Hi, the people who build vacuum dryers and degassers keep asking us for a pressure transmitter for rough vacuum: absolute pressure, up to 200 mbar. The gas in their chambers changes through the cycle, from air to nitrogen to mostly water vapour, and the reading mustn't care which it is. They want linearity within 0.25% of full scale, and a 50 mbar change in the weather mustn't move the zero by more than 0.5 mbar. The chamber is vented to air many times a day, and if a regulator fails the port can see 5 bar absolute. It has to survive that.

It goes on a DN 16 KF port to ISO 2861, standing upright. The customer's clamp needs 20 mm clear behind the flange face and takes a neck of up to 20 mm. Keep the gas space inside under 4 cm³, so it pumps down quickly. There's 95 mm of headroom above the flange face, cable included, and the housing can be 60 mm wide at most. With its 5 m of cable it should weigh less than 0.5 kg, because it often stands on thin pipework. The display supplies 12 to 30 V and reads a two-wire 4 to 20 mA loop. The cable is the display's standard one, 4.5 mm thick.

Expect 5 to 50 °C, splashing water (IP 44) and somebody tugging the cable with 50 N. A technician should be able to touch up zero and span without opening the vacuum, and we need room for a label. We'd make about 2,000 a year. It's a mid-priced instrument: cost matters, but not ahead of a steady reading. How it's made and who supplies it is up to you.

## Design

**What has to move, and how far**

The changing gas settles the principle. A heated-wire gauge reads thermal conductivity, so water vapour and nitrogen would give different pressures. I need a surface that the gas pushes on, with a sealed vacuum behind it. A silicon sensor behind an oil-filled steel diaphragm would do that, but a leak would put oil into the customer's chamber. I choose a ceramic diaphragm that forms one plate of a capacitor.

The diaphragm is alumina, 0.4 mm thick and free over 22 mm. As a clamped plate its centre moves 3pa⁴(1−ν²)/(16Et³). With 0.02 MPa, an 11 mm radius and 330 GPa that is 2.5 µm at 200 mbar. The gap to the base is 20 µm, of which 12 µm is glass over the electrodes, so 8 µm is free. The 12 mm measuring electrode then rises from about 103 to 127 pF. At 0.6 mm thick the rise would be only about 6 pF. At 0.25 mm the diaphragm would touch the glass near 160 mbar, inside the range.

The glass is also the overload stop. The diaphragm lands on it near 8/2.47 × 200 = 650 mbar, so at every venting. Unsupported at 5 bar, its rim would see 0.75 × 0.5 × (11/0.4)² = 284 MPa, close to alumina's strength of 300 MPa or so. Supported, I estimate less than half of that, still to be tested.

A second electrode, a ring from 16.8 to 21 mm, sits where the diaphragm hardly moves. The ratio of the two cancels most of the temperature effect.

The base is alumina too, 5 mm thick, because the weather pushes on its back. Taken as a plate supported at 13 mm radius, it bends 0.0026 µm for 50 mbar, which reads as 0.2 mbar. At 3 mm thick it would be about 1 mbar, twice what is allowed. A channel 1.8 mm wide and 1 mm deep runs 300° round between the electrodes. It adds about 65 mm³ of vacuum to a gap that holds under 8 mm³, so traces of gas matter less. A getter pill sits in a pocket above it.

**Holding ceramic without squeezing the zero**

I estimate that a 100 N change in clamping force moves the zero by 0.5 mbar, so the force must not depend on a spanner. A ring tightened straight onto the cell at 10 N m would press with about 10/(0.2 × 0.035) = 1.4 kN. Instead the M35 × 1 ring stops on a steel shoulder, and the only spring is the process seal, a 24 × 2 FKM O-ring. Its groove is 1.25 mm deep and the cell rides 0.3 mm above the floor, so the cord is squeezed from 2 to 1.55 mm, or 22.5%. That gives roughly 200 N, of which vacuum takes off at most 0.1 MPa × 679 mm² = 68 N. The groove lies between 24 and 29.4 mm, wholly under the brazed rim (22 to 30 mm), so the seal does not push on the free diaphragm.

Between cell and ring sits a PEEK ring with a skirt round the cell, which centres it and insulates it from the body. At 5 bar the stack carries at most 0.4 MPa × 679 mm² + 200 N = 470 N. That is about 8 MPa on the PEEK, and well below the threaded ring's preload. Over 60 K the steel and the stack differ by only about 4 µm, against 450 µm of squeeze.

**Body, boards and height**

The body is stainless 303, turned from bar, drilled and tapped. A 10 mm bore leads to a shallow cone under the diaphragm. Recess, bore, cone and the gap under the cell add up to 0.58 + 2.25 + 0.38 + 0.14 = 3.4 cm³. A 12 mm bore would bring it to 4.4. The neck is 16 mm, and the collar starts 25 mm behind the face.

Electronics beside the cell would be lower but too wide: a 35 mm thread and a 22 mm board make 57 mm before any walls. So everything stacks. A small converter board is soldered to the cell's three pins, 2 mm above its back. Longer leads would add stray capacitance that shifts when they move, and 0.25% of the 24 pF span is only 0.06 pF. A drawn brass shield covers this board, its brim clamped on the cell's grounded rim. The loop board stands above on two spacers, with both trimmers on top.

The cover is moulded in ABS. One in 1 mm steel would add some 50 g and use up nearly all of the spare weight. At 2,000 a year a simple mould with one side core is reasonable. A cable out of the top would have to bend within 10 mm, so it leaves sideways through a flat, 67 mm above the face. A steel bar presses it into two notched ribs, from 4.5 to 3.7 mm, and the grommet only seals. An O-ring seals the cover to the body, with the two cover screws outside it in blind holes.

**Making and assembling**

Diaphragm and base are fired and lapped, then printed with platinum. Pins and plug are turned from Kovar, which expands much like alumina; the PEEK ring and the stainless threaded ring are turned too. The clamp bar is laser-cut and the label die-cut. I buy the seals, screws, washers, spacers, grommet, getter, braze ring and cable.

The getter is welded to its plug. Diaphragm, braze ring, base, pins and plug are stacked in a jig, baked out and brazed shut at 900 °C in high vacuum. Converter board, shield and PEEK ring go on next. The process seal goes into the body, then this stack, then the threaded ring. Cover seal, spacers and loop board follow. Cable, grommet and clamp are fitted to the cover, which goes on once zero and span are set. The label comes last.

**Check against the brief**

- Port: met, DN 16 KF to ISO 2861. Clamp room: met, 25 mm clear and a 16 mm neck.
- Any gas: met by principle. Linearity of 0.25%: to be tested after calibration.
- Weather: 0.2 mbar by calculation, which leaves out the channel; to be tested.
- Venting and 5 bar: to be tested, the diaphragm's rim above all.
- Gas space: met, 3.4 cm³.
- Size: met, 85 mm tall and 50.9 mm across the cover's ribs.
- Mass: met by estimate, 0.31 kg with a short end of cable plus 4.7 m at about 27 g/m, so 0.44 kg; to be weighed.
- Loop: the electronics should take about 2.5 mA, below the 4 mA floor; to be tested over 12 to 30 V.
- 5 to 50 °C: to be tested. The output transistor is the hot spot; I estimate 110 °C at its junction at 30 V and 60 °C ambient.
- IP 44: to be tested.
- Cable pull of 50 N: to be tested. Each boss sees 25 N × 14.8 mm / 20.7 mm³ = 18 MPa, against roughly 40 MPa for ABS at room temperature; the boss's sharp root and 50 °C must still be worked in. The cover screws' countersinks leave only about 0.7 mm of straight hole in the wall.
- Trimming: not met. The cover must rise 14 mm just to clear the body and the headroom leaves 95 − 85 = 10 mm, so it comes off only once the transmitter has left its port; before release, both trimmers must be reachable from the side, through holes in the cover's wall with plugs that hold IP 44.
- Label: met, on the 10 mm collar.
- Cost: not costed.

Some weak spots stay open. The zero follows the seal's force, so an ageing seal will need a touch-up; how far it drifts at 50 °C must be measured before release, and the trimmers made reachable as above. The output is held at 21 mA, so nothing reads above about 212 mbar. A tool pushed up the bore would break the diaphragm, so the bore needs a perforated guard disc, which isn't in the model yet. The converter chip's pin numbers must be checked against its data sheet before boards are ordered.

design.py (build123d, millimetres) builds the pieces and their assembly, and ends with product, the parts list, where each made piece names the folder of its shop programs. Its other words: bodies: what moves as one, the first standing still; joins: how the copies of a body hold; after: joints that move first; cables: drawn only; order: each copy with the way it comes from, and how far; along: threaded on before the wire is fixed; in_place: wound, tied or threaded where it sits; yearly: how many are made in a year; spec: the ratings, loads, sizes and flows of such a product; harnesses: wires and cables with their ends, holds and runs, cut to length; fills: oil, gas, sand, potting or vacuum in a vessel, not drawn.

FILE: design.py
"""Ceramic capacitive vacuum transmitter: 200 mbar absolute, 4-20 mA, DN 16 KF."""
from math import cos, radians, sin, tan

from build123d import *


# Flange body; its face is DN 16 KF to ISO 2861
KF_D, KF_RIM, KF_TAPER, KF_RECESS_D, KF_RECESS = 30, 3, 15, 17.2, 2.5
NECK_D, NECK_FILLET, EDGE = 16, 1, 0.3
COLLAR_D, COLLAR_Z, COLLAR_TOP = 48, 25, 35
SPIGOT_D, SPIGOT_H, LIP_D, BODY_TOP, LEAD_IN, LEAD_IN_H = 45.4, 6.5, 44.4, 49, 0.6, 1.6
COVER_SEAL_D, COVER_CORD, COVER_GROOVE_D, COVER_GROOVE_Z, COVER_GROOVE_W = 42, 1.5, 42.4, 44.2, 2.1
BORE_D, CONE_D, CONE_H = 10, 22, 1.8
POCKET_D, FLOOR_Z, CELL_LIFT = 32.5, 33, 0.3  # the cell rides on its seal, clear of the steel
SEAL_D, CORD, SEAL_GROOVE_W, SEAL_GROOVE_H = 24, 2, 2.7, 1.25
THREAD_D, PITCH, RELIEF_D, RELIEF_W = 35, 1, 35.2, 2
SCREW_D, SCREW_PITCH, SCREW_R, TAP_DEPTH, TAP_RUNOUT = 2, 0.4, 19.3, 4.8, 1.2
FIXING_ANGLE, FIXING_Z, FIXING_DEPTH = 10, 39.5, 3.6  # cover screws

# Measuring cell
CELL_D, FREE_D, DIAPHRAGM_T, GAP, GLASS_T, BASE_T = 30, 22, 0.4, 0.02, 0.012, 5
CHANNEL_R, CHANNEL_W, CHANNEL_H, CHANNEL_ARC = 7.1, 1.8, 1, 300
PIN_D, PIN_END, PIN_COLLAR_D, PIN_COLLAR_H = 0.8, 2.5, 1.6, 2
PIN_HOLE, PIN_R, BLIND_DEPTH = 0.9, 9.4, 3
PIN_ANGLES = {"CP": 0, "CR": 120, "GND": 240}  # measuring, reference, diaphragm
ELECTRODE_D, REFERENCE_ID, REFERENCE_OD = 12, 16.8, 21  # platinum films of about 100 pF each
PUMP_HOLE, PLUG_D, PLUG_L, PLUG_HEAD_D, PLUG_HEAD_H = 1.5, 3.4, 1, 5, 0.5
GETTER_D, GETTER_H, GETTER_POCKET_D, GETTER_POCKET_H = 3, 1.5, 3.5, 2.8

# Shield and retainer
SHIELD_D, SHIELD_H, SHIELD_T, SHIELD_BEND, SHIELD_FLANGE_D = 24, 9, 0.4, 1.2, 30
RING_BORE, DECOUPLER_D, DECOUPLER_H, SKIRT_BORE, SKIRT_H = 27.5, 32.3, 4, 30.4, 5.9
RETAINER_H, THREAD_CHAMFER, SLOT_W, SLOT_H = 5.5, 0.7, 3, 1.5

# Boards
CONVERTER_D, CONVERTER_T, CONVERTER_HOLE = 22, 1, 1.1
BOARD_D, BOARD_T, SCREW_HOLE, LEAD_HOLE = 43.6, 1.6, 2.2, 9
SPACER_AF, SPACER_H, SPACER_THREAD = 4, 6, 4
SCREW_L, SCREW_HEAD_D, SCREW_HEAD_H, WASHER_D, WASHER_H = 5, 4, 1.6, 5, 0.5

# Cover, from its mouth, but CABLE_Z from the flange face
COVER_D, COVER_H, ROOF_SLOPE, RIM_FILLET, DRAFT = 49.5, 50, 8, 1.2, 0.75
RIB_W, RIB_H, FLAT_X = 3, 0.7, 21
WALL, MOUTH_D, FIXING_R, FIXING_L, FIXING_HEAD_D, FIXING_KEY = 2.25, 45.8, 24.65, 4, 4.48, 1.3
CABLE_D, CABLE_Z, CABLE_ANGLE = 4.5, 67, 45
CABLE_L, CABLE_PATH = 261, [(35, 28, 58), (67, 38, 34), (111, 50, 17), (187, 54, 4), (247, 56, CABLE_D / 2)]
PORT_D, FLAT_WALL, FLAT_FOOT = 7, 2, 25.5
GROMMET_D, GROMMET_BORE, GROMMET_LIP = 10, 4, 1.5

# Cable clamp, under the cover's roof
CLAMP_X, CLAMP_SPAN, CLAMP_W, CLAMP_T, CLAMP_HOLE, CABLE_SQUEEZE, JACKET_IN = 12, 14, 7.5, 2, 3.2, 0.8, 8
BOSS_D, BOSS_HOLE, SADDLE_T, SADDLE_PITCH, BOSS_DRAFT = 6, 2.4, 1.2, 3.6, 0.6
TAPPING_D, TAPPING_L, TAPPING_HEAD_D, TAPPING_HEAD_H = 2.9, 9.5, 5.5, 2.4

LABEL_H, LABEL_T, LABEL_ARC, LABEL_START = 9, 0.1, 345, 257


def polar(radius, angle):
    return radius * cos(radians(angle)), radius * sin(radians(angle))


def fixings(radius, height=FIXING_Z, angle=FIXING_ANGLE):
    """Two opposite places on a cylinder, facing outward."""
    return [Rotation(0, 0, angle + turn) * Location((radius, 0, height), (0, 90, 0)) for turn in (0, 180)]


# Worked-out places
CELL_Z = FLOOR_Z + CELL_LIFT
GROOVE_Z = FLOOR_Z - SEAL_GROOVE_H
BASE_Z = CELL_Z + DIAPHRAGM_T + GAP
CELL_TOP = BASE_Z + BASE_T
SHOULDER_Z = CELL_TOP + SHIELD_T + DECOUPLER_H
CONVERTER_Z = CELL_TOP + PIN_COLLAR_H
SPIGOT_TOP = COLLAR_TOP + SPIGOT_H
BOARD_Z = BODY_TOP + SPACER_H
BOARD_TOP = BOARD_Z + BOARD_T
PORT_Z = CABLE_Z - COLLAR_TOP
BOSS_Z = PORT_Z - (CABLE_D - CABLE_SQUEEZE) / 2
GRIP_X = CLAMP_X - SADDLE_PITCH / 2
LEAN = tan(radians(DRAFT))
NECK_Z = KF_RIM + (KF_D - NECK_D) / 2 * tan(radians(KF_TAPER))
PINS = {net: polar(PIN_R, angle) for net, angle in PIN_ANGLES.items()}
SCREWS = [(SCREW_R, 0), (-SCREW_R, 0)]
CLAMP_HOLES = [(0, CLAMP_SPAN / 2), (0, -CLAMP_SPAN / 2)]
COVER_HOLES = fixings(COVER_D / 2, FIXING_Z - COLLAR_TOP, FIXING_ANGLE - CABLE_ANGLE)
COUNTERSINK_D = FIXING_HEAD_D + COVER_D - 2 * FIXING_R
UP = (Align.CENTER, Align.CENTER, Align.MIN)
DOWN = (Align.CENTER, Align.CENTER, Align.MAX)


def corners(sketch, *points):
    """The corners of a sketch that lie at these points."""
    return [sketch.vertices().sort_by_distance(point)[0] for point in points]


def make_flange_body():
    with BuildPart() as body:
        with BuildSketch(Plane.XZ) as outside:
            Polygon((0, 0), (KF_D / 2, 0), (KF_D / 2, KF_RIM), (NECK_D / 2, NECK_Z), (NECK_D / 2, COLLAR_Z),
                    (COLLAR_D / 2, COLLAR_Z), (COLLAR_D / 2, COLLAR_TOP), (SPIGOT_D / 2, COLLAR_TOP),
                    (SPIGOT_D / 2, SPIGOT_TOP), (LIP_D / 2, SPIGOT_TOP + LEAD_IN_H), (LIP_D / 2, BODY_TOP - LEAD_IN_H),
                    (LIP_D / 2 - LEAD_IN, BODY_TOP), (0, BODY_TOP), align=None)
            fillet(corners(outside, (NECK_D / 2, NECK_Z), (NECK_D / 2, COLLAR_Z)), NECK_FILLET)
            chamfer(corners(outside, (KF_D / 2, 0), (COLLAR_D / 2, COLLAR_Z), (COLLAR_D / 2, COLLAR_TOP)), EDGE)
            with Locations((COVER_GROOVE_D / 2, COVER_GROOVE_Z)):
                Rectangle(WALL, COVER_GROOVE_W, align=Align.MIN, mode=Mode.SUBTRACT)
        revolve(axis=Axis.Z)
        # Centring recess, gas passage, cell pocket, and the retainer's stop shoulder and thread
        with BuildSketch(Plane.XZ):
            Polygon((0, 0), (KF_RECESS_D / 2, 0), (KF_RECESS_D / 2, KF_RECESS), (BORE_D / 2, KF_RECESS),
                    (BORE_D / 2, FLOOR_Z - CONE_H), (CONE_D / 2, FLOOR_Z), (POCKET_D / 2, FLOOR_Z), (POCKET_D / 2, SHOULDER_Z),
                    (RELIEF_D / 2, SHOULDER_Z), (RELIEF_D / 2, SHOULDER_Z + RELIEF_W), (THREAD_D / 2, SHOULDER_Z + RELIEF_W),
                    (THREAD_D / 2, BODY_TOP), (0, BODY_TOP), align=None)
        revolve(axis=Axis.Z, mode=Mode.SUBTRACT)
        # The groove's inner wall backs the seal against vacuum
        with BuildSketch(Plane.XY.offset(FLOOR_Z)):
            Circle(SEAL_D / 2 + SEAL_GROOVE_W)
            Circle(SEAL_D / 2, mode=Mode.SUBTRACT)
        extrude(amount=-SEAL_GROOVE_H, mode=Mode.SUBTRACT)
        # Blind tapped holes for the spacers and, outside the cover seal, for the cover screws
        for places, depth in ([(x, y, BODY_TOP) for x, y in SCREWS], TAP_DEPTH), (fixings(SPIGOT_D / 2), FIXING_DEPTH):
            with Locations(*places):
                Hole(SCREW_D / 2, depth)
                Hole((SCREW_D - SCREW_PITCH) / 2, depth + TAP_RUNOUT)
    return body.part


def ring(outer, inner, height):
    with BuildPart() as part:
        Cylinder(outer / 2, height, align=UP)
        Hole(inner / 2)
    return part.part


def make_diaphragm():
    """Bends 2.5 microns at 200 mbar and lands on the base's glass near 650 mbar. Its upper face carries the grounded electrode."""
    with BuildPart() as diaphragm:
        Cylinder(CELL_D / 2, DIAPHRAGM_T, align=UP)
    return diaphragm.part


def make_joint_ring():
    """Preform of active braze foil: it sets the electrode gap and contacts the diaphragm's electrode."""
    return ring(CELL_D, FREE_D, GAP)


def make_cell_base():
    """Its underside carries the measuring electrode inside the channel and the reference electrode outside, both under glass."""
    with BuildPart() as base:
        Cylinder(CELL_D / 2, BASE_T, align=UP)
        chamfer(base.edges().sort_by(Axis.Z)[-1], EDGE)
        # C-shaped channel that enlarges the reference vacuum
        with BuildSketch(Plane.XZ.rotated((0, 0, 180 - CHANNEL_ARC / 2))):
            with Locations((CHANNEL_R, 0)):
                RectangleRounded(CHANNEL_W, 2 * CHANNEL_H, EDGE)
        revolve(axis=Axis.Z, revolution_arc=CHANNEL_ARC, mode=Mode.SUBTRACT)
        with Locations(PINS["CP"], PINS["CR"]):
            Hole(PIN_HOLE / 2)
        with Locations((*PINS["GND"], BASE_T)):  # blind, to stay clear of the reference electrode
            Hole(PIN_HOLE / 2, BLIND_DEPTH)
        with Locations((-CHANNEL_R, 0, BASE_T)):
            CounterBoreHole(PUMP_HOLE / 2, GETTER_POCKET_D / 2, GETTER_POCKET_H)
    return base.part


def make_cell_pin():
    """Its collar stands on the cell's back and carries the converter board."""
    with BuildPart() as pin:
        Cylinder(PIN_COLLAR_D / 2, PIN_COLLAR_H, align=UP)
        with Locations((0, 0, -PIN_END)):
            Cylinder(PIN_D / 2, PIN_COLLAR_H + 2 * PIN_END, align=UP)
    return pin.part


def make_getter():
    """Keeps the reference vacuum; the braze's heat activates it."""
    with BuildPart() as getter:
        Cylinder(GETTER_D / 2, GETTER_H, align=DOWN)
    return getter.part


def make_vacuum_plug():
    with BuildPart() as plug:
        Cylinder(PLUG_HEAD_D / 2, PLUG_HEAD_H, align=UP)
        Cylinder(PLUG_D / 2, PLUG_L, align=DOWN)
    return plug.part


def hat(diameter, floor, top, foot_radius, top_radius, brim):
    """A solid whose top has the form of a flanged cup."""
    with BuildPart() as part:
        with BuildSketch(Plane.XZ) as section:
            Polygon((0, -SHIELD_H), (brim / 2, -SHIELD_H), (brim / 2, floor), (diameter / 2, floor),
                    (diameter / 2, top), (0, top), align=None)
            fillet(corners(section, (diameter / 2, floor)), foot_radius)
            fillet(corners(section, (diameter / 2, top)), top_radius)
        revolve(axis=Axis.Z)
    return part.part


def shield_outside(brim):
    return hat(SHIELD_D + 2 * SHIELD_T, SHIELD_T, SHIELD_H, SHIELD_BEND, SHIELD_BEND + SHIELD_T, brim)


def shield_inside(brim):
    return hat(SHIELD_D, 0, SHIELD_H - SHIELD_T, SHIELD_BEND + SHIELD_T, SHIELD_BEND, brim)


def make_shield():
    """The process seal's spring presses the cell's ground rim against its brim."""
    with BuildPart() as shield:
        add(shield_outside(SHIELD_FLANGE_D))
        add(shield_inside(POCKET_D), mode=Mode.SUBTRACT)
        Hole(LEAD_HOLE / 2)
    return shield.part


def make_decoupling_ring():
    """Spreads the clamping force; its skirt centres the cell and insulates it from the body."""
    with BuildPart() as decoupler:
        add(ring(DECOUPLER_D, RING_BORE, SKIRT_H + DECOUPLER_H))
        Cylinder(SKIRT_BORE / 2, SKIRT_H, align=UP, mode=Mode.SUBTRACT)
        foot, thrust, _ = decoupler.edges().filter_by(GeomType.CIRCLE).group_by(Axis.Z)
        chamfer([*foot, thrust.sort_by(SortBy.RADIUS)[0]], EDGE)
    return decoupler.part


def make_threaded_ring():
    with BuildPart() as retainer:
        Cylinder(THREAD_D / 2, RETAINER_H, align=UP)
        chamfer(retainer.edges().filter_by(GeomType.CIRCLE), THREAD_CHAMFER)
        Hole(RING_BORE / 2)
        with Locations((0, 0, RETAINER_H)), PolarLocations(0, 2, angular_range=180):
            Box(COLLAR_D, SLOT_W, SLOT_H, align=DOWN, mode=Mode.SUBTRACT)
    return retainer.part


def make_converter_board():
    with BuildPart() as board:
        Cylinder(CONVERTER_D / 2, CONVERTER_T, align=UP)
        with Locations(*PINS.values()):
            Hole(CONVERTER_HOLE / 2)
    return board.part


def make_loop_board():
    with BuildPart() as board:
        Cylinder(BOARD_D / 2, BOARD_T, align=UP)
        Hole(LEAD_HOLE / 2)
        with Locations(*SCREWS):
            Hole(SCREW_HOLE / 2)
    return board.part


def gabled(diameter, height, rim):
    """A drafted drum under a roof that slopes both ways from a ridge along X."""
    with BuildPart() as drum:
        Cone(diameter / 2, diameter / 2 - height * tan(radians(DRAFT)), height, align=UP)
        for side in (1, -1):
            split(bisect_by=Plane(Location((0, 0, height), (side * ROOF_SLOPE, 0, 0))), keep=Keep.BOTTOM)
        fillet(drum.edges().filter_by(GeomType.ELLIPSE), rim)
    return drum.part


def beyond_flat(x, foot, radius):
    """What lies outside the drafted flat on the cable's side."""
    with BuildPart() as beyond:
        with BuildSketch(Plane.XZ) as section:
            corner = (x + (PORT_Z - foot) * LEAN, foot)
            Polygon(corner, (COVER_D, foot), (COVER_D, PORT_Z + COVER_H), (x - COVER_H * LEAN, PORT_Z + COVER_H), align=None)
            fillet(corners(section, corner), radius)
        extrude(amount=COVER_D, both=True)
    return beyond.part


def cable_saddle():
    """Two screw bosses, stayed to the wall, with two notched ribs between them that bite the jacket"""
    with BuildPart() as saddle:
        with BuildSketch(Plane.XY.offset(BOSS_Z)), Locations(*CLAMP_HOLES):
            Circle(BOSS_D / 2)
        extrude(amount=COVER_H - BOSS_Z, taper=-BOSS_DRAFT)
        with BuildSketch(Plane.XY.offset(PORT_Z)), Locations(*CLAMP_HOLES):
            Rectangle(FLAT_X - CLAMP_X, SADDLE_T, align=(Align.MIN, Align.CENTER))
        extrude(amount=COVER_H - PORT_Z, taper=-BOSS_DRAFT)
        with BuildSketch(Plane.XY.offset(BOSS_Z)), GridLocations(SADDLE_PITCH, 0, 2, 1):
            Rectangle(SADDLE_T, CLAMP_SPAN)
        extrude(amount=COVER_H - BOSS_Z, taper=-BOSS_DRAFT)
        with BuildSketch(Plane.YZ), Locations((0, BOSS_Z - CABLE_SQUEEZE)):
            SlotOverall(2 * CABLE_D, CABLE_D, rotation=90)
        extrude(amount=BOSS_D, both=True, mode=Mode.SUBTRACT)
        with BuildSketch(Plane.XY.offset(BOSS_Z)), Locations(*CLAMP_HOLES):
            Circle(BOSS_HOLE / 2)
        extrude(amount=COVER_H - BOSS_Z, taper=BOSS_DRAFT, mode=Mode.SUBTRACT)
    return saddle.part


def cover_room():
    """The inside of the cover"""
    bore, sealing = COVER_D - 2 * WALL, COVER_GROOVE_Z - COLLAR_TOP
    saddle = Location((CLAMP_X, 0, 0)) * cable_saddle()
    with BuildPart() as room:
        add(gabled(bore, COVER_H - WALL, WALL / 4))
        # The mouth is wider than the seal, so the screw holes pass clear of it; the lead-in lies behind them
        with BuildSketch(Plane.XZ):
            Polygon((0, 0), (MOUTH_D / 2, 0), (MOUTH_D / 2 - SPIGOT_H * LEAN, SPIGOT_H), (LIP_D / 2, sealing), (0, sealing), align=None)
        revolve(axis=Axis.Z)
        add(beyond_flat(FLAT_X - FLAT_WALL, FLAT_FOOT - FLAT_WALL, RIM_FILLET + FLAT_WALL), mode=Mode.SUBTRACT)
        add(saddle, mode=Mode.SUBTRACT)
    return room.part


def cover_moulding():
    with BuildPart() as cover:
        # A rib down each side, in line with the ridge
        with BuildSketch():
            SlotOverall(COVER_D + 2 * RIB_H, RIB_W)
        extrude(amount=COVER_H, taper=DRAFT)
        for side in (1, -1):
            split(bisect_by=Plane(Location((0, 0, COVER_H), (side * ROOF_SLOPE, 0, 0))), keep=Keep.BOTTOM)
        add(gabled(COVER_D, COVER_H, RIM_FILLET))
        add(beyond_flat(FLAT_X, FLAT_FOOT, RIM_FILLET), mode=Mode.SUBTRACT)
        add(cover_room(), mode=Mode.SUBTRACT)
        with Locations(Plane((FLAT_X, 0, PORT_Z), z_dir=(1, 0, 0))):  # cable port
            Hole(PORT_D / 2, WALL)
    return cover.part


def make_cover():
    moulding = cover_moulding()
    with BuildPart() as cover:
        add(moulding)
        with Locations(*COVER_HOLES):
            CounterSinkHole(SCREW_HOLE / 2, COUNTERSINK_D / 2, 2 * WALL, counter_sink_angle=90)
    return cover.part


def make_label():
    with BuildPart() as label:
        with BuildSketch(Plane.XZ):
            with Locations(((COLLAR_D + LABEL_T) / 2, 0)):
                Rectangle(LABEL_T, LABEL_H)
        revolve(axis=Axis.Z, revolution_arc=LABEL_ARC)
    return label.part


def make_o_ring(bore, cord):
    with BuildPart() as seal:
        Torus((bore + cord) / 2, cord / 2)
    return seal.part


def make_spacer():
    with BuildPart() as spacer:
        with BuildSketch():
            RegularPolygon(SPACER_AF / 2, 6, major_radius=False, rotation=30)
        extrude(amount=SPACER_H)
        Cylinder(SCREW_D / 2, SPACER_THREAD, align=DOWN)
        with Locations((0, 0, SPACER_H)):
            Hole(SCREW_D / 2, SPACER_THREAD)
    return spacer.part


def make_pan_screw(diameter, length, head_d, head_h):
    with BuildPart() as screw:
        Cylinder(head_d / 2, head_h, align=UP)
        fillet(screw.edges().sort_by(Axis.Z)[-1], head_h / 2)
        Cylinder(diameter / 2, length, align=DOWN)
        with Locations((0, 0, head_h)), PolarLocations(0, 2, angular_range=180):
            Box(diameter, diameter / 4, diameter, mode=Mode.SUBTRACT)
    return screw.part


def make_wave_washer():
    return ring(WASHER_D, SCREW_HOLE, WASHER_H)  # drawn flat


def make_cover_screw():
    with BuildPart() as screw:
        Cone(SCREW_D / 2, FIXING_HEAD_D / 2, (FIXING_HEAD_D - SCREW_D) / 2, align=DOWN)
        Cylinder(SCREW_D / 2, FIXING_L, align=DOWN)
        with BuildSketch():
            RegularPolygon(FIXING_KEY / 2, 6, major_radius=False)
        extrude(amount=-FIXING_KEY / 2, mode=Mode.SUBTRACT)
    return screw.part


def make_grommet():
    with BuildPart() as grommet:
        Cylinder(GROMMET_D / 2, FLAT_WALL + 2 * GROMMET_LIP)
        fillet(grommet.edges().filter_by(GeomType.CIRCLE), GROMMET_LIP / 2)
        with Locations((0, 0, -FLAT_WALL / 2)):
            add(ring(2 * GROMMET_D, PORT_D, FLAT_WALL), mode=Mode.SUBTRACT)
        Hole(GROMMET_BORE / 2)
    return grommet.part


def make_cable_clamp():
    with BuildPart() as clamp:
        with BuildSketch():
            SlotCenterToCenter(CLAMP_SPAN, CLAMP_W, rotation=90)
        extrude(amount=CLAMP_T)
        with Locations(*CLAMP_HOLES):
            Hole(CLAMP_HOLE / 2)
    return clamp.part


if __name__ == "__main__":
    pin, spacer, washer, cover_screw = make_cell_pin(), make_spacer(), make_wave_washer(), make_cover_screw()
    board_screw = make_pan_screw(SCREW_D, SCREW_L, SCREW_HEAD_D, SCREW_HEAD_H)
    clamp_screw = make_pan_screw(TAPPING_D, TAPPING_L, TAPPING_HEAD_D, TAPPING_HEAD_H)
    turned = Rotation(0, 0, CABLE_ANGLE)
    under_saddle = turned * Location((CLAMP_X, 0, COLLAR_TOP + BOSS_Z - CLAMP_T))
    assembly = Compound(children=[
        Location((0, 0, 0)) * make_flange_body(),  # Flange body-1
        Location((0, 0, (GROOVE_Z + CELL_Z) / 2)) * make_o_ring(SEAL_D, CORD),  # Process seal-1
        Location((0, 0, CELL_Z)) * make_diaphragm(),  # Diaphragm-1
        Location((0, 0, BASE_Z - GAP)) * make_joint_ring(),  # Joint ring-1
        Location((0, 0, BASE_Z)) * make_cell_base(),  # Cell base-1
        *[Location((x, y, CELL_TOP)) * pin for x, y in PINS.values()],  # Cell pin
        Location((-CHANNEL_R, 0, CELL_TOP)) * make_vacuum_plug(),  # Vacuum plug-1
        Location((-CHANNEL_R, 0, CELL_TOP - PLUG_L)) * make_getter(),  # Getter-1
        Location((0, 0, CONVERTER_Z)) * make_converter_board(),  # Converter board-1
        Location((0, 0, CELL_TOP)) * make_shield(),  # Shield-1
        Location((0, 0, CELL_TOP + SHIELD_T - SKIRT_H)) * make_decoupling_ring(),  # Decoupling ring-1
        Location((0, 0, SHOULDER_Z)) * make_threaded_ring(),  # Threaded ring-1
        *[Location((x, y, BODY_TOP)) * spacer for x, y in SCREWS],  # Spacer
        Location((0, 0, BOARD_Z)) * make_loop_board(),  # Loop board-1
        *[Location((x, y, BOARD_TOP)) * washer for x, y in SCREWS],  # Wave washer
        *[Location((x, y, BOARD_TOP + WASHER_H)) * board_screw for x, y in SCREWS],  # Board screw
        Location((0, 0, COVER_GROOVE_Z + COVER_GROOVE_W / 2)) * make_o_ring(COVER_SEAL_D, COVER_CORD),  # Cover seal-1
        turned * Location((0, 0, COLLAR_TOP)) * make_cover(),  # Cover-1
        *[place * cover_screw for place in fixings(FIXING_R)],  # Cover screw
        turned * Location((FLAT_X - FLAT_WALL / 2, 0, CABLE_Z), (0, 90, 0)) * make_grommet(),  # Grommet-1
        under_saddle * make_cable_clamp(),  # Cable clamp-1
        *[under_saddle * Location((x, y, 0), (180, 0, 0)) * clamp_screw for x, y in CLAMP_HOLES],  # Clamp screw
        Location((0, 0, (COLLAR_Z + COLLAR_TOP) / 2), (0, 0, LABEL_START)) * make_label(),  # Label-1
    ])

CELL_PINS = ["Cell pin-1", "Cell pin-2", "Cell pin-3"]
CABLE_CURVE = [list(Spline(*CABLE_PATH) @ (k / 16)) for k in range(16)]
ABOVE, BELOW, ALONG_CABLE = [0, 0, 1], [0, 0, -1], [*polar(1, CABLE_ANGLE), 0]

product = {
    "name": "Ceramic capacitive vacuum transmitter, 200 mbar, DN 16 KF",
    "yearly": 2000,
    "pieces": {
        "Flange body": {"folder": "flange_body", "material": "stainless steel 303", "finish": "stainless steel", "threads": [
            {"male": False, "d": THREAD_D, "pitch": PITCH, "from": [0, 0, BODY_TOP], "to": [0, 0, SHOULDER_Z + RELIEF_W]}]},
        "Diaphragm": {"folder": "diaphragm", "material": "ceramic Al2O3", "finish": "white ceramic"},
        "Joint ring": {"bought": f"active braze preform Zr-Ni-Ti {CELL_D} x {FREE_D} x {GAP}", "material": "zirconium-nickel-titanium braze alloy",
                       "finish": "titanium", "grams": 0.04},
        "Cell base": {"folder": "cell_base", "material": "ceramic Al2O3", "finish": "white ceramic"},
        "Cell pin": {"folder": "cell_pin", "material": "nickel alloy Kovar", "finish": "nickel"},
        "Vacuum plug": {"folder": "vacuum_plug", "material": "nickel alloy Kovar", "finish": "nickel"},
        "Getter": {"bought": f"sintered getter pill {GETTER_D} x {GETTER_H}, non-evaporable", "material": "titanium getter alloy", "finish": "titanium", "grams": 0.03},
        "Converter board": {"folder": "converter_board", "material": "FR4", "finish": "green plastic"},
        "Shield": {"folder": "shield", "material": "brass C260", "finish": "tin"},
        "Decoupling ring": {"folder": "decoupling_ring", "material": "PEEK", "finish": "#c8b898 plastic"},
        "Threaded ring": {"folder": "threaded_ring", "material": "stainless steel 303", "finish": "stainless steel", "threads": [
            {"male": True, "d": THREAD_D, "pitch": PITCH, "from": [0, 0, RETAINER_H], "to": [0, 0, 0]}]},
        "Loop board": {"folder": "loop_board", "material": "FR4", "finish": "green plastic"},
        "Cover": {"folder": "cover", "material": "ABS", "finish": "#3a3c38 plastic"},
        "Cable clamp": {"folder": "cable_clamp", "material": "stainless steel 304", "finish": "stainless steel"},
        "Label": {"folder": "label", "material": "polyester film", "finish": "aluminium"},
        "Process seal": {"bought": f"ORING {SEAL_D}x{CORD}", "material": "rubber FKM"},
        "Cover seal": {"bought": f"ORING {COVER_SEAL_D}x{COVER_CORD}", "material": "rubber NBR"},
        "Spacer": {"bought": f"hexagon spacer M{SCREW_D} x {SPACER_H}, male-female", "material": "brass", "finish": "brass", "grams": 0.7, "threads": [
            {"male": True, "d": SCREW_D, "pitch": SCREW_PITCH, "from": [0, 0, 0], "to": [0, 0, -SPACER_THREAD]},
            {"male": False, "d": SCREW_D, "pitch": SCREW_PITCH, "from": [0, 0, SPACER_H], "to": [0, 0, SPACER_H - SPACER_THREAD]}]},
        "Wave washer": {"bought": f"DIN137 M{SCREW_D}"},
        "Board screw": {"bought": f"ISO7045 M{SCREW_D}x{SCREW_L}"},
        "Cover screw": {"bought": f"ISO10642 M{SCREW_D}x{FIXING_L}", "finish": "blackened steel"},  # with a nylon locking patch
        "Grommet": {"bought": "rubber grommet 4 x 7 x 2", "material": "rubber EPDM", "finish": "black rubber", "grams": 0.3},
        "Clamp screw": {"bought": f"TAPPING {TAPPING_D}x{TAPPING_L}"},
    },
    "bodies": {"housing": ["Flange body-1"]},
    "joins": [
        ["Joint ring-1", "Diaphragm-1", "braze"],
        ["Cell base-1", "Joint ring-1", "braze"],
        *[[seal, "Cell base-1", "braze"] for seal in [*CELL_PINS, "Vacuum plug-1"]],  # active silver-copper filler under collars and head
        ["Getter-1", "Vacuum plug-1", "weld"],
        *[[pin, "Converter board-1", "solder"] for pin in CELL_PINS],
        *[[screwed, "Flange body-1", "glue"] for screwed in ("Threaded ring-1", "Spacer-1", "Spacer-2")],  # a spot of low-strength thread locker
        ["Grommet-1", "Cover-1", "snap"],
        ["Label-1", "Flange body-1", "glue"],
    ],
    "fills": [{"in": "Cell base-1", "of": "vacuum", "litres": 0.00008}],
    "order": [
        {"group": "plug", "steps": [
            {"put": ["Vacuum plug-1"]},
            {"put": ["Getter-1"], "from": BELOW, "travel": 5}]},
        # Centred in a jig, baked out and brazed shut in one run at 900 C in high vacuum
        {"group": "cell", "steps": [
            {"put": ["Diaphragm-1"]},
            {"put": ["Joint ring-1"], "from": ABOVE, "travel": 10},
            {"put": ["Cell base-1"], "from": ABOVE, "travel": 10},
            {"put": CELL_PINS, "from": ABOVE, "travel": 10},
            {"put": ["@plug"], "from": ABOVE, "travel": 10}]},
        {"group": "insert", "steps": [
            {"put": ["@cell"]},
            {"put": ["Converter board-1"], "from": ABOVE, "travel": 10},
            {"put": ["Shield-1"], "from": ABOVE, "travel": 15},
            {"put": ["Decoupling ring-1"], "from": ABOVE, "travel": 20}]},
        {"group": "cover", "steps": [
            {"put": ["Cover-1"]},
            {"put": ["Grommet-1"], "from": ALONG_CABLE, "travel": 10},
            {"put": ["Cable clamp-1"], "from": BELOW, "travel": 40},  # under the cable, which is threaded in first
            {"put": ["Clamp screw-1", "Clamp screw-2"], "from": BELOW, "travel": 45}]},
        {"put": ["Flange body-1"]},
        {"put": ["Process seal-1"], "from": ABOVE, "travel": 25},
        {"put": ["@insert"], "from": ABOVE, "travel": 25},
        {"put": ["Threaded ring-1"], "from": ABOVE, "travel": 15},  # 10 N m onto the body's shoulder, which sets the seal's squeeze
        {"put": ["Cover seal-1"], "from": ABOVE, "travel": 15},
        {"put": ["Spacer-1", "Spacer-2"], "from": ABOVE, "travel": 10},
        {"put": ["Loop board-1"], "from": ABOVE, "travel": 15},
        {"put": ["Wave washer-1", "Wave washer-2"], "from": ABOVE, "travel": 15},
        {"put": ["Board screw-1", "Board screw-2"], "from": ABOVE, "travel": 15},
        {"put": ["@cover"], "from": ABOVE, "travel": 45},  # once zero and span are set
        {"put": ["Cover screw-1"], "from": [*polar(1, FIXING_ANGLE), 0], "travel": 10},
        {"put": ["Cover screw-2"], "from": [*polar(-1, FIXING_ANGLE), 0], "travel": 10},
        {"put": ["Label-1"], "in_place": "wound"},  # peeled off its liner and stuck round the collar
    ],
    "harnesses": [
        {"name": "Converter lead", "after": "Loop board-1",
         "ends": {"converter": {"board": "Converter board-1", "ref": "J1", "after": "Converter board-1"},
                  "loop": {"board": "Loop board-1", "ref": "J2"}},
         "runs": [["converter", 38, [-2, 1, BOARD_TOP + 4], [-7, 4, BOARD_TOP + 11], "loop"]],
         "wires": [[net, f"converter.{k}", f"loop.{k}", f"AWG30 PTFE {colour}", 0.002]
                   for k, (net, colour) in enumerate([("VREF", "red"), ("SIG", "white"), ("GND", "black"), ("SDA", "blue"), ("SCL", "yellow")], 1)]},
        {"name": "Loop cable", "after": "Board screw-1",
         "ends": {"jacket": {"by": "strip", "at": [*polar(GRIP_X - JACKET_IN, CABLE_ANGLE), CABLE_Z], "along": ALONG_CABLE},
                  "board": {"board": "Loop board-1", "ref": "J1", "fitted_in_place": True},
                  "display": {"by": "open", "at": CABLE_PATH[-1], "out": [-1, 0, 0]}},
         "holds": {"clamp": {"by": "Cable clamp-1", "at": [*polar(GRIP_X, CABLE_ANGLE), CABLE_Z], "along": ALONG_CABLE}},
         "runs": [["board", 85, [-8, -11, 76], [4, -14, 77], [13, -11, 71], [4, -14, 65], [-5, -8, 66], "jacket"],
                  ["jacket", JACKET_IN, "clamp"], {"via": ["clamp", CABLE_L, *CABLE_CURVE, "display"], "dressed": True}],
         "wires": [["LOOP+", "board.1", "jacket.1", "0.25 mm2 brown", 0.03], ["LOOP-", "board.2", "jacket.2", "0.25 mm2 white", 0.03],
                   ["SCREEN", "board.3", "jacket.3", "0.25 mm2 black", 0]],
         "cables": [{"kind": "2x0.25 screened cable", "d": CABLE_D, "from": "display", "to": "jacket",
                     "cores": [["LOOP+", "1", "1", "brown", 0.03], ["LOOP-", "2", "2", "white", 0.03], ["SCREEN", "3", "3", "black", 0]]}]},
    ],
    "spec": {
        "mates": [["Flange body-1", "KF16 flange", [0, 0, 0], [0, 0, -1]]],
        "vacuum": ["Flange body-1", "Process seal-1", "Diaphragm-1"],
        "wetted": ["Flange body-1", "Process seal-1", "Diaphragm-1"],
        "meets": ["air", "N2", "water vapour"],
        "mbar": 0.1, "bar": 6, "bake_c": 70, "range_c": [0, 60],
        "volts": 30, "watts": 0.75,  # 12 to 30 V; 0.63 W when vented, 0.75 W at the current limit
        "ip": 44, "grams": 310, "size": [None, None, COLLAR_TOP + COVER_H],  # about 440 g with the whole cable
        # A blind passage that ends under the diaphragm: nothing flows through
        "flows": [{"of": "air", "bar": 6, "in": [0, 0, KF_RECESS], "out": [0, 0, FLOOR_Z - CONE_H], "bore": BORE_D}],
        "loads": [{"in": "Flange body-1", "bar": 6}, {"on": "Cable clamp-1", "newtons": 60, "way": ALONG_CABLE}],
    },
}
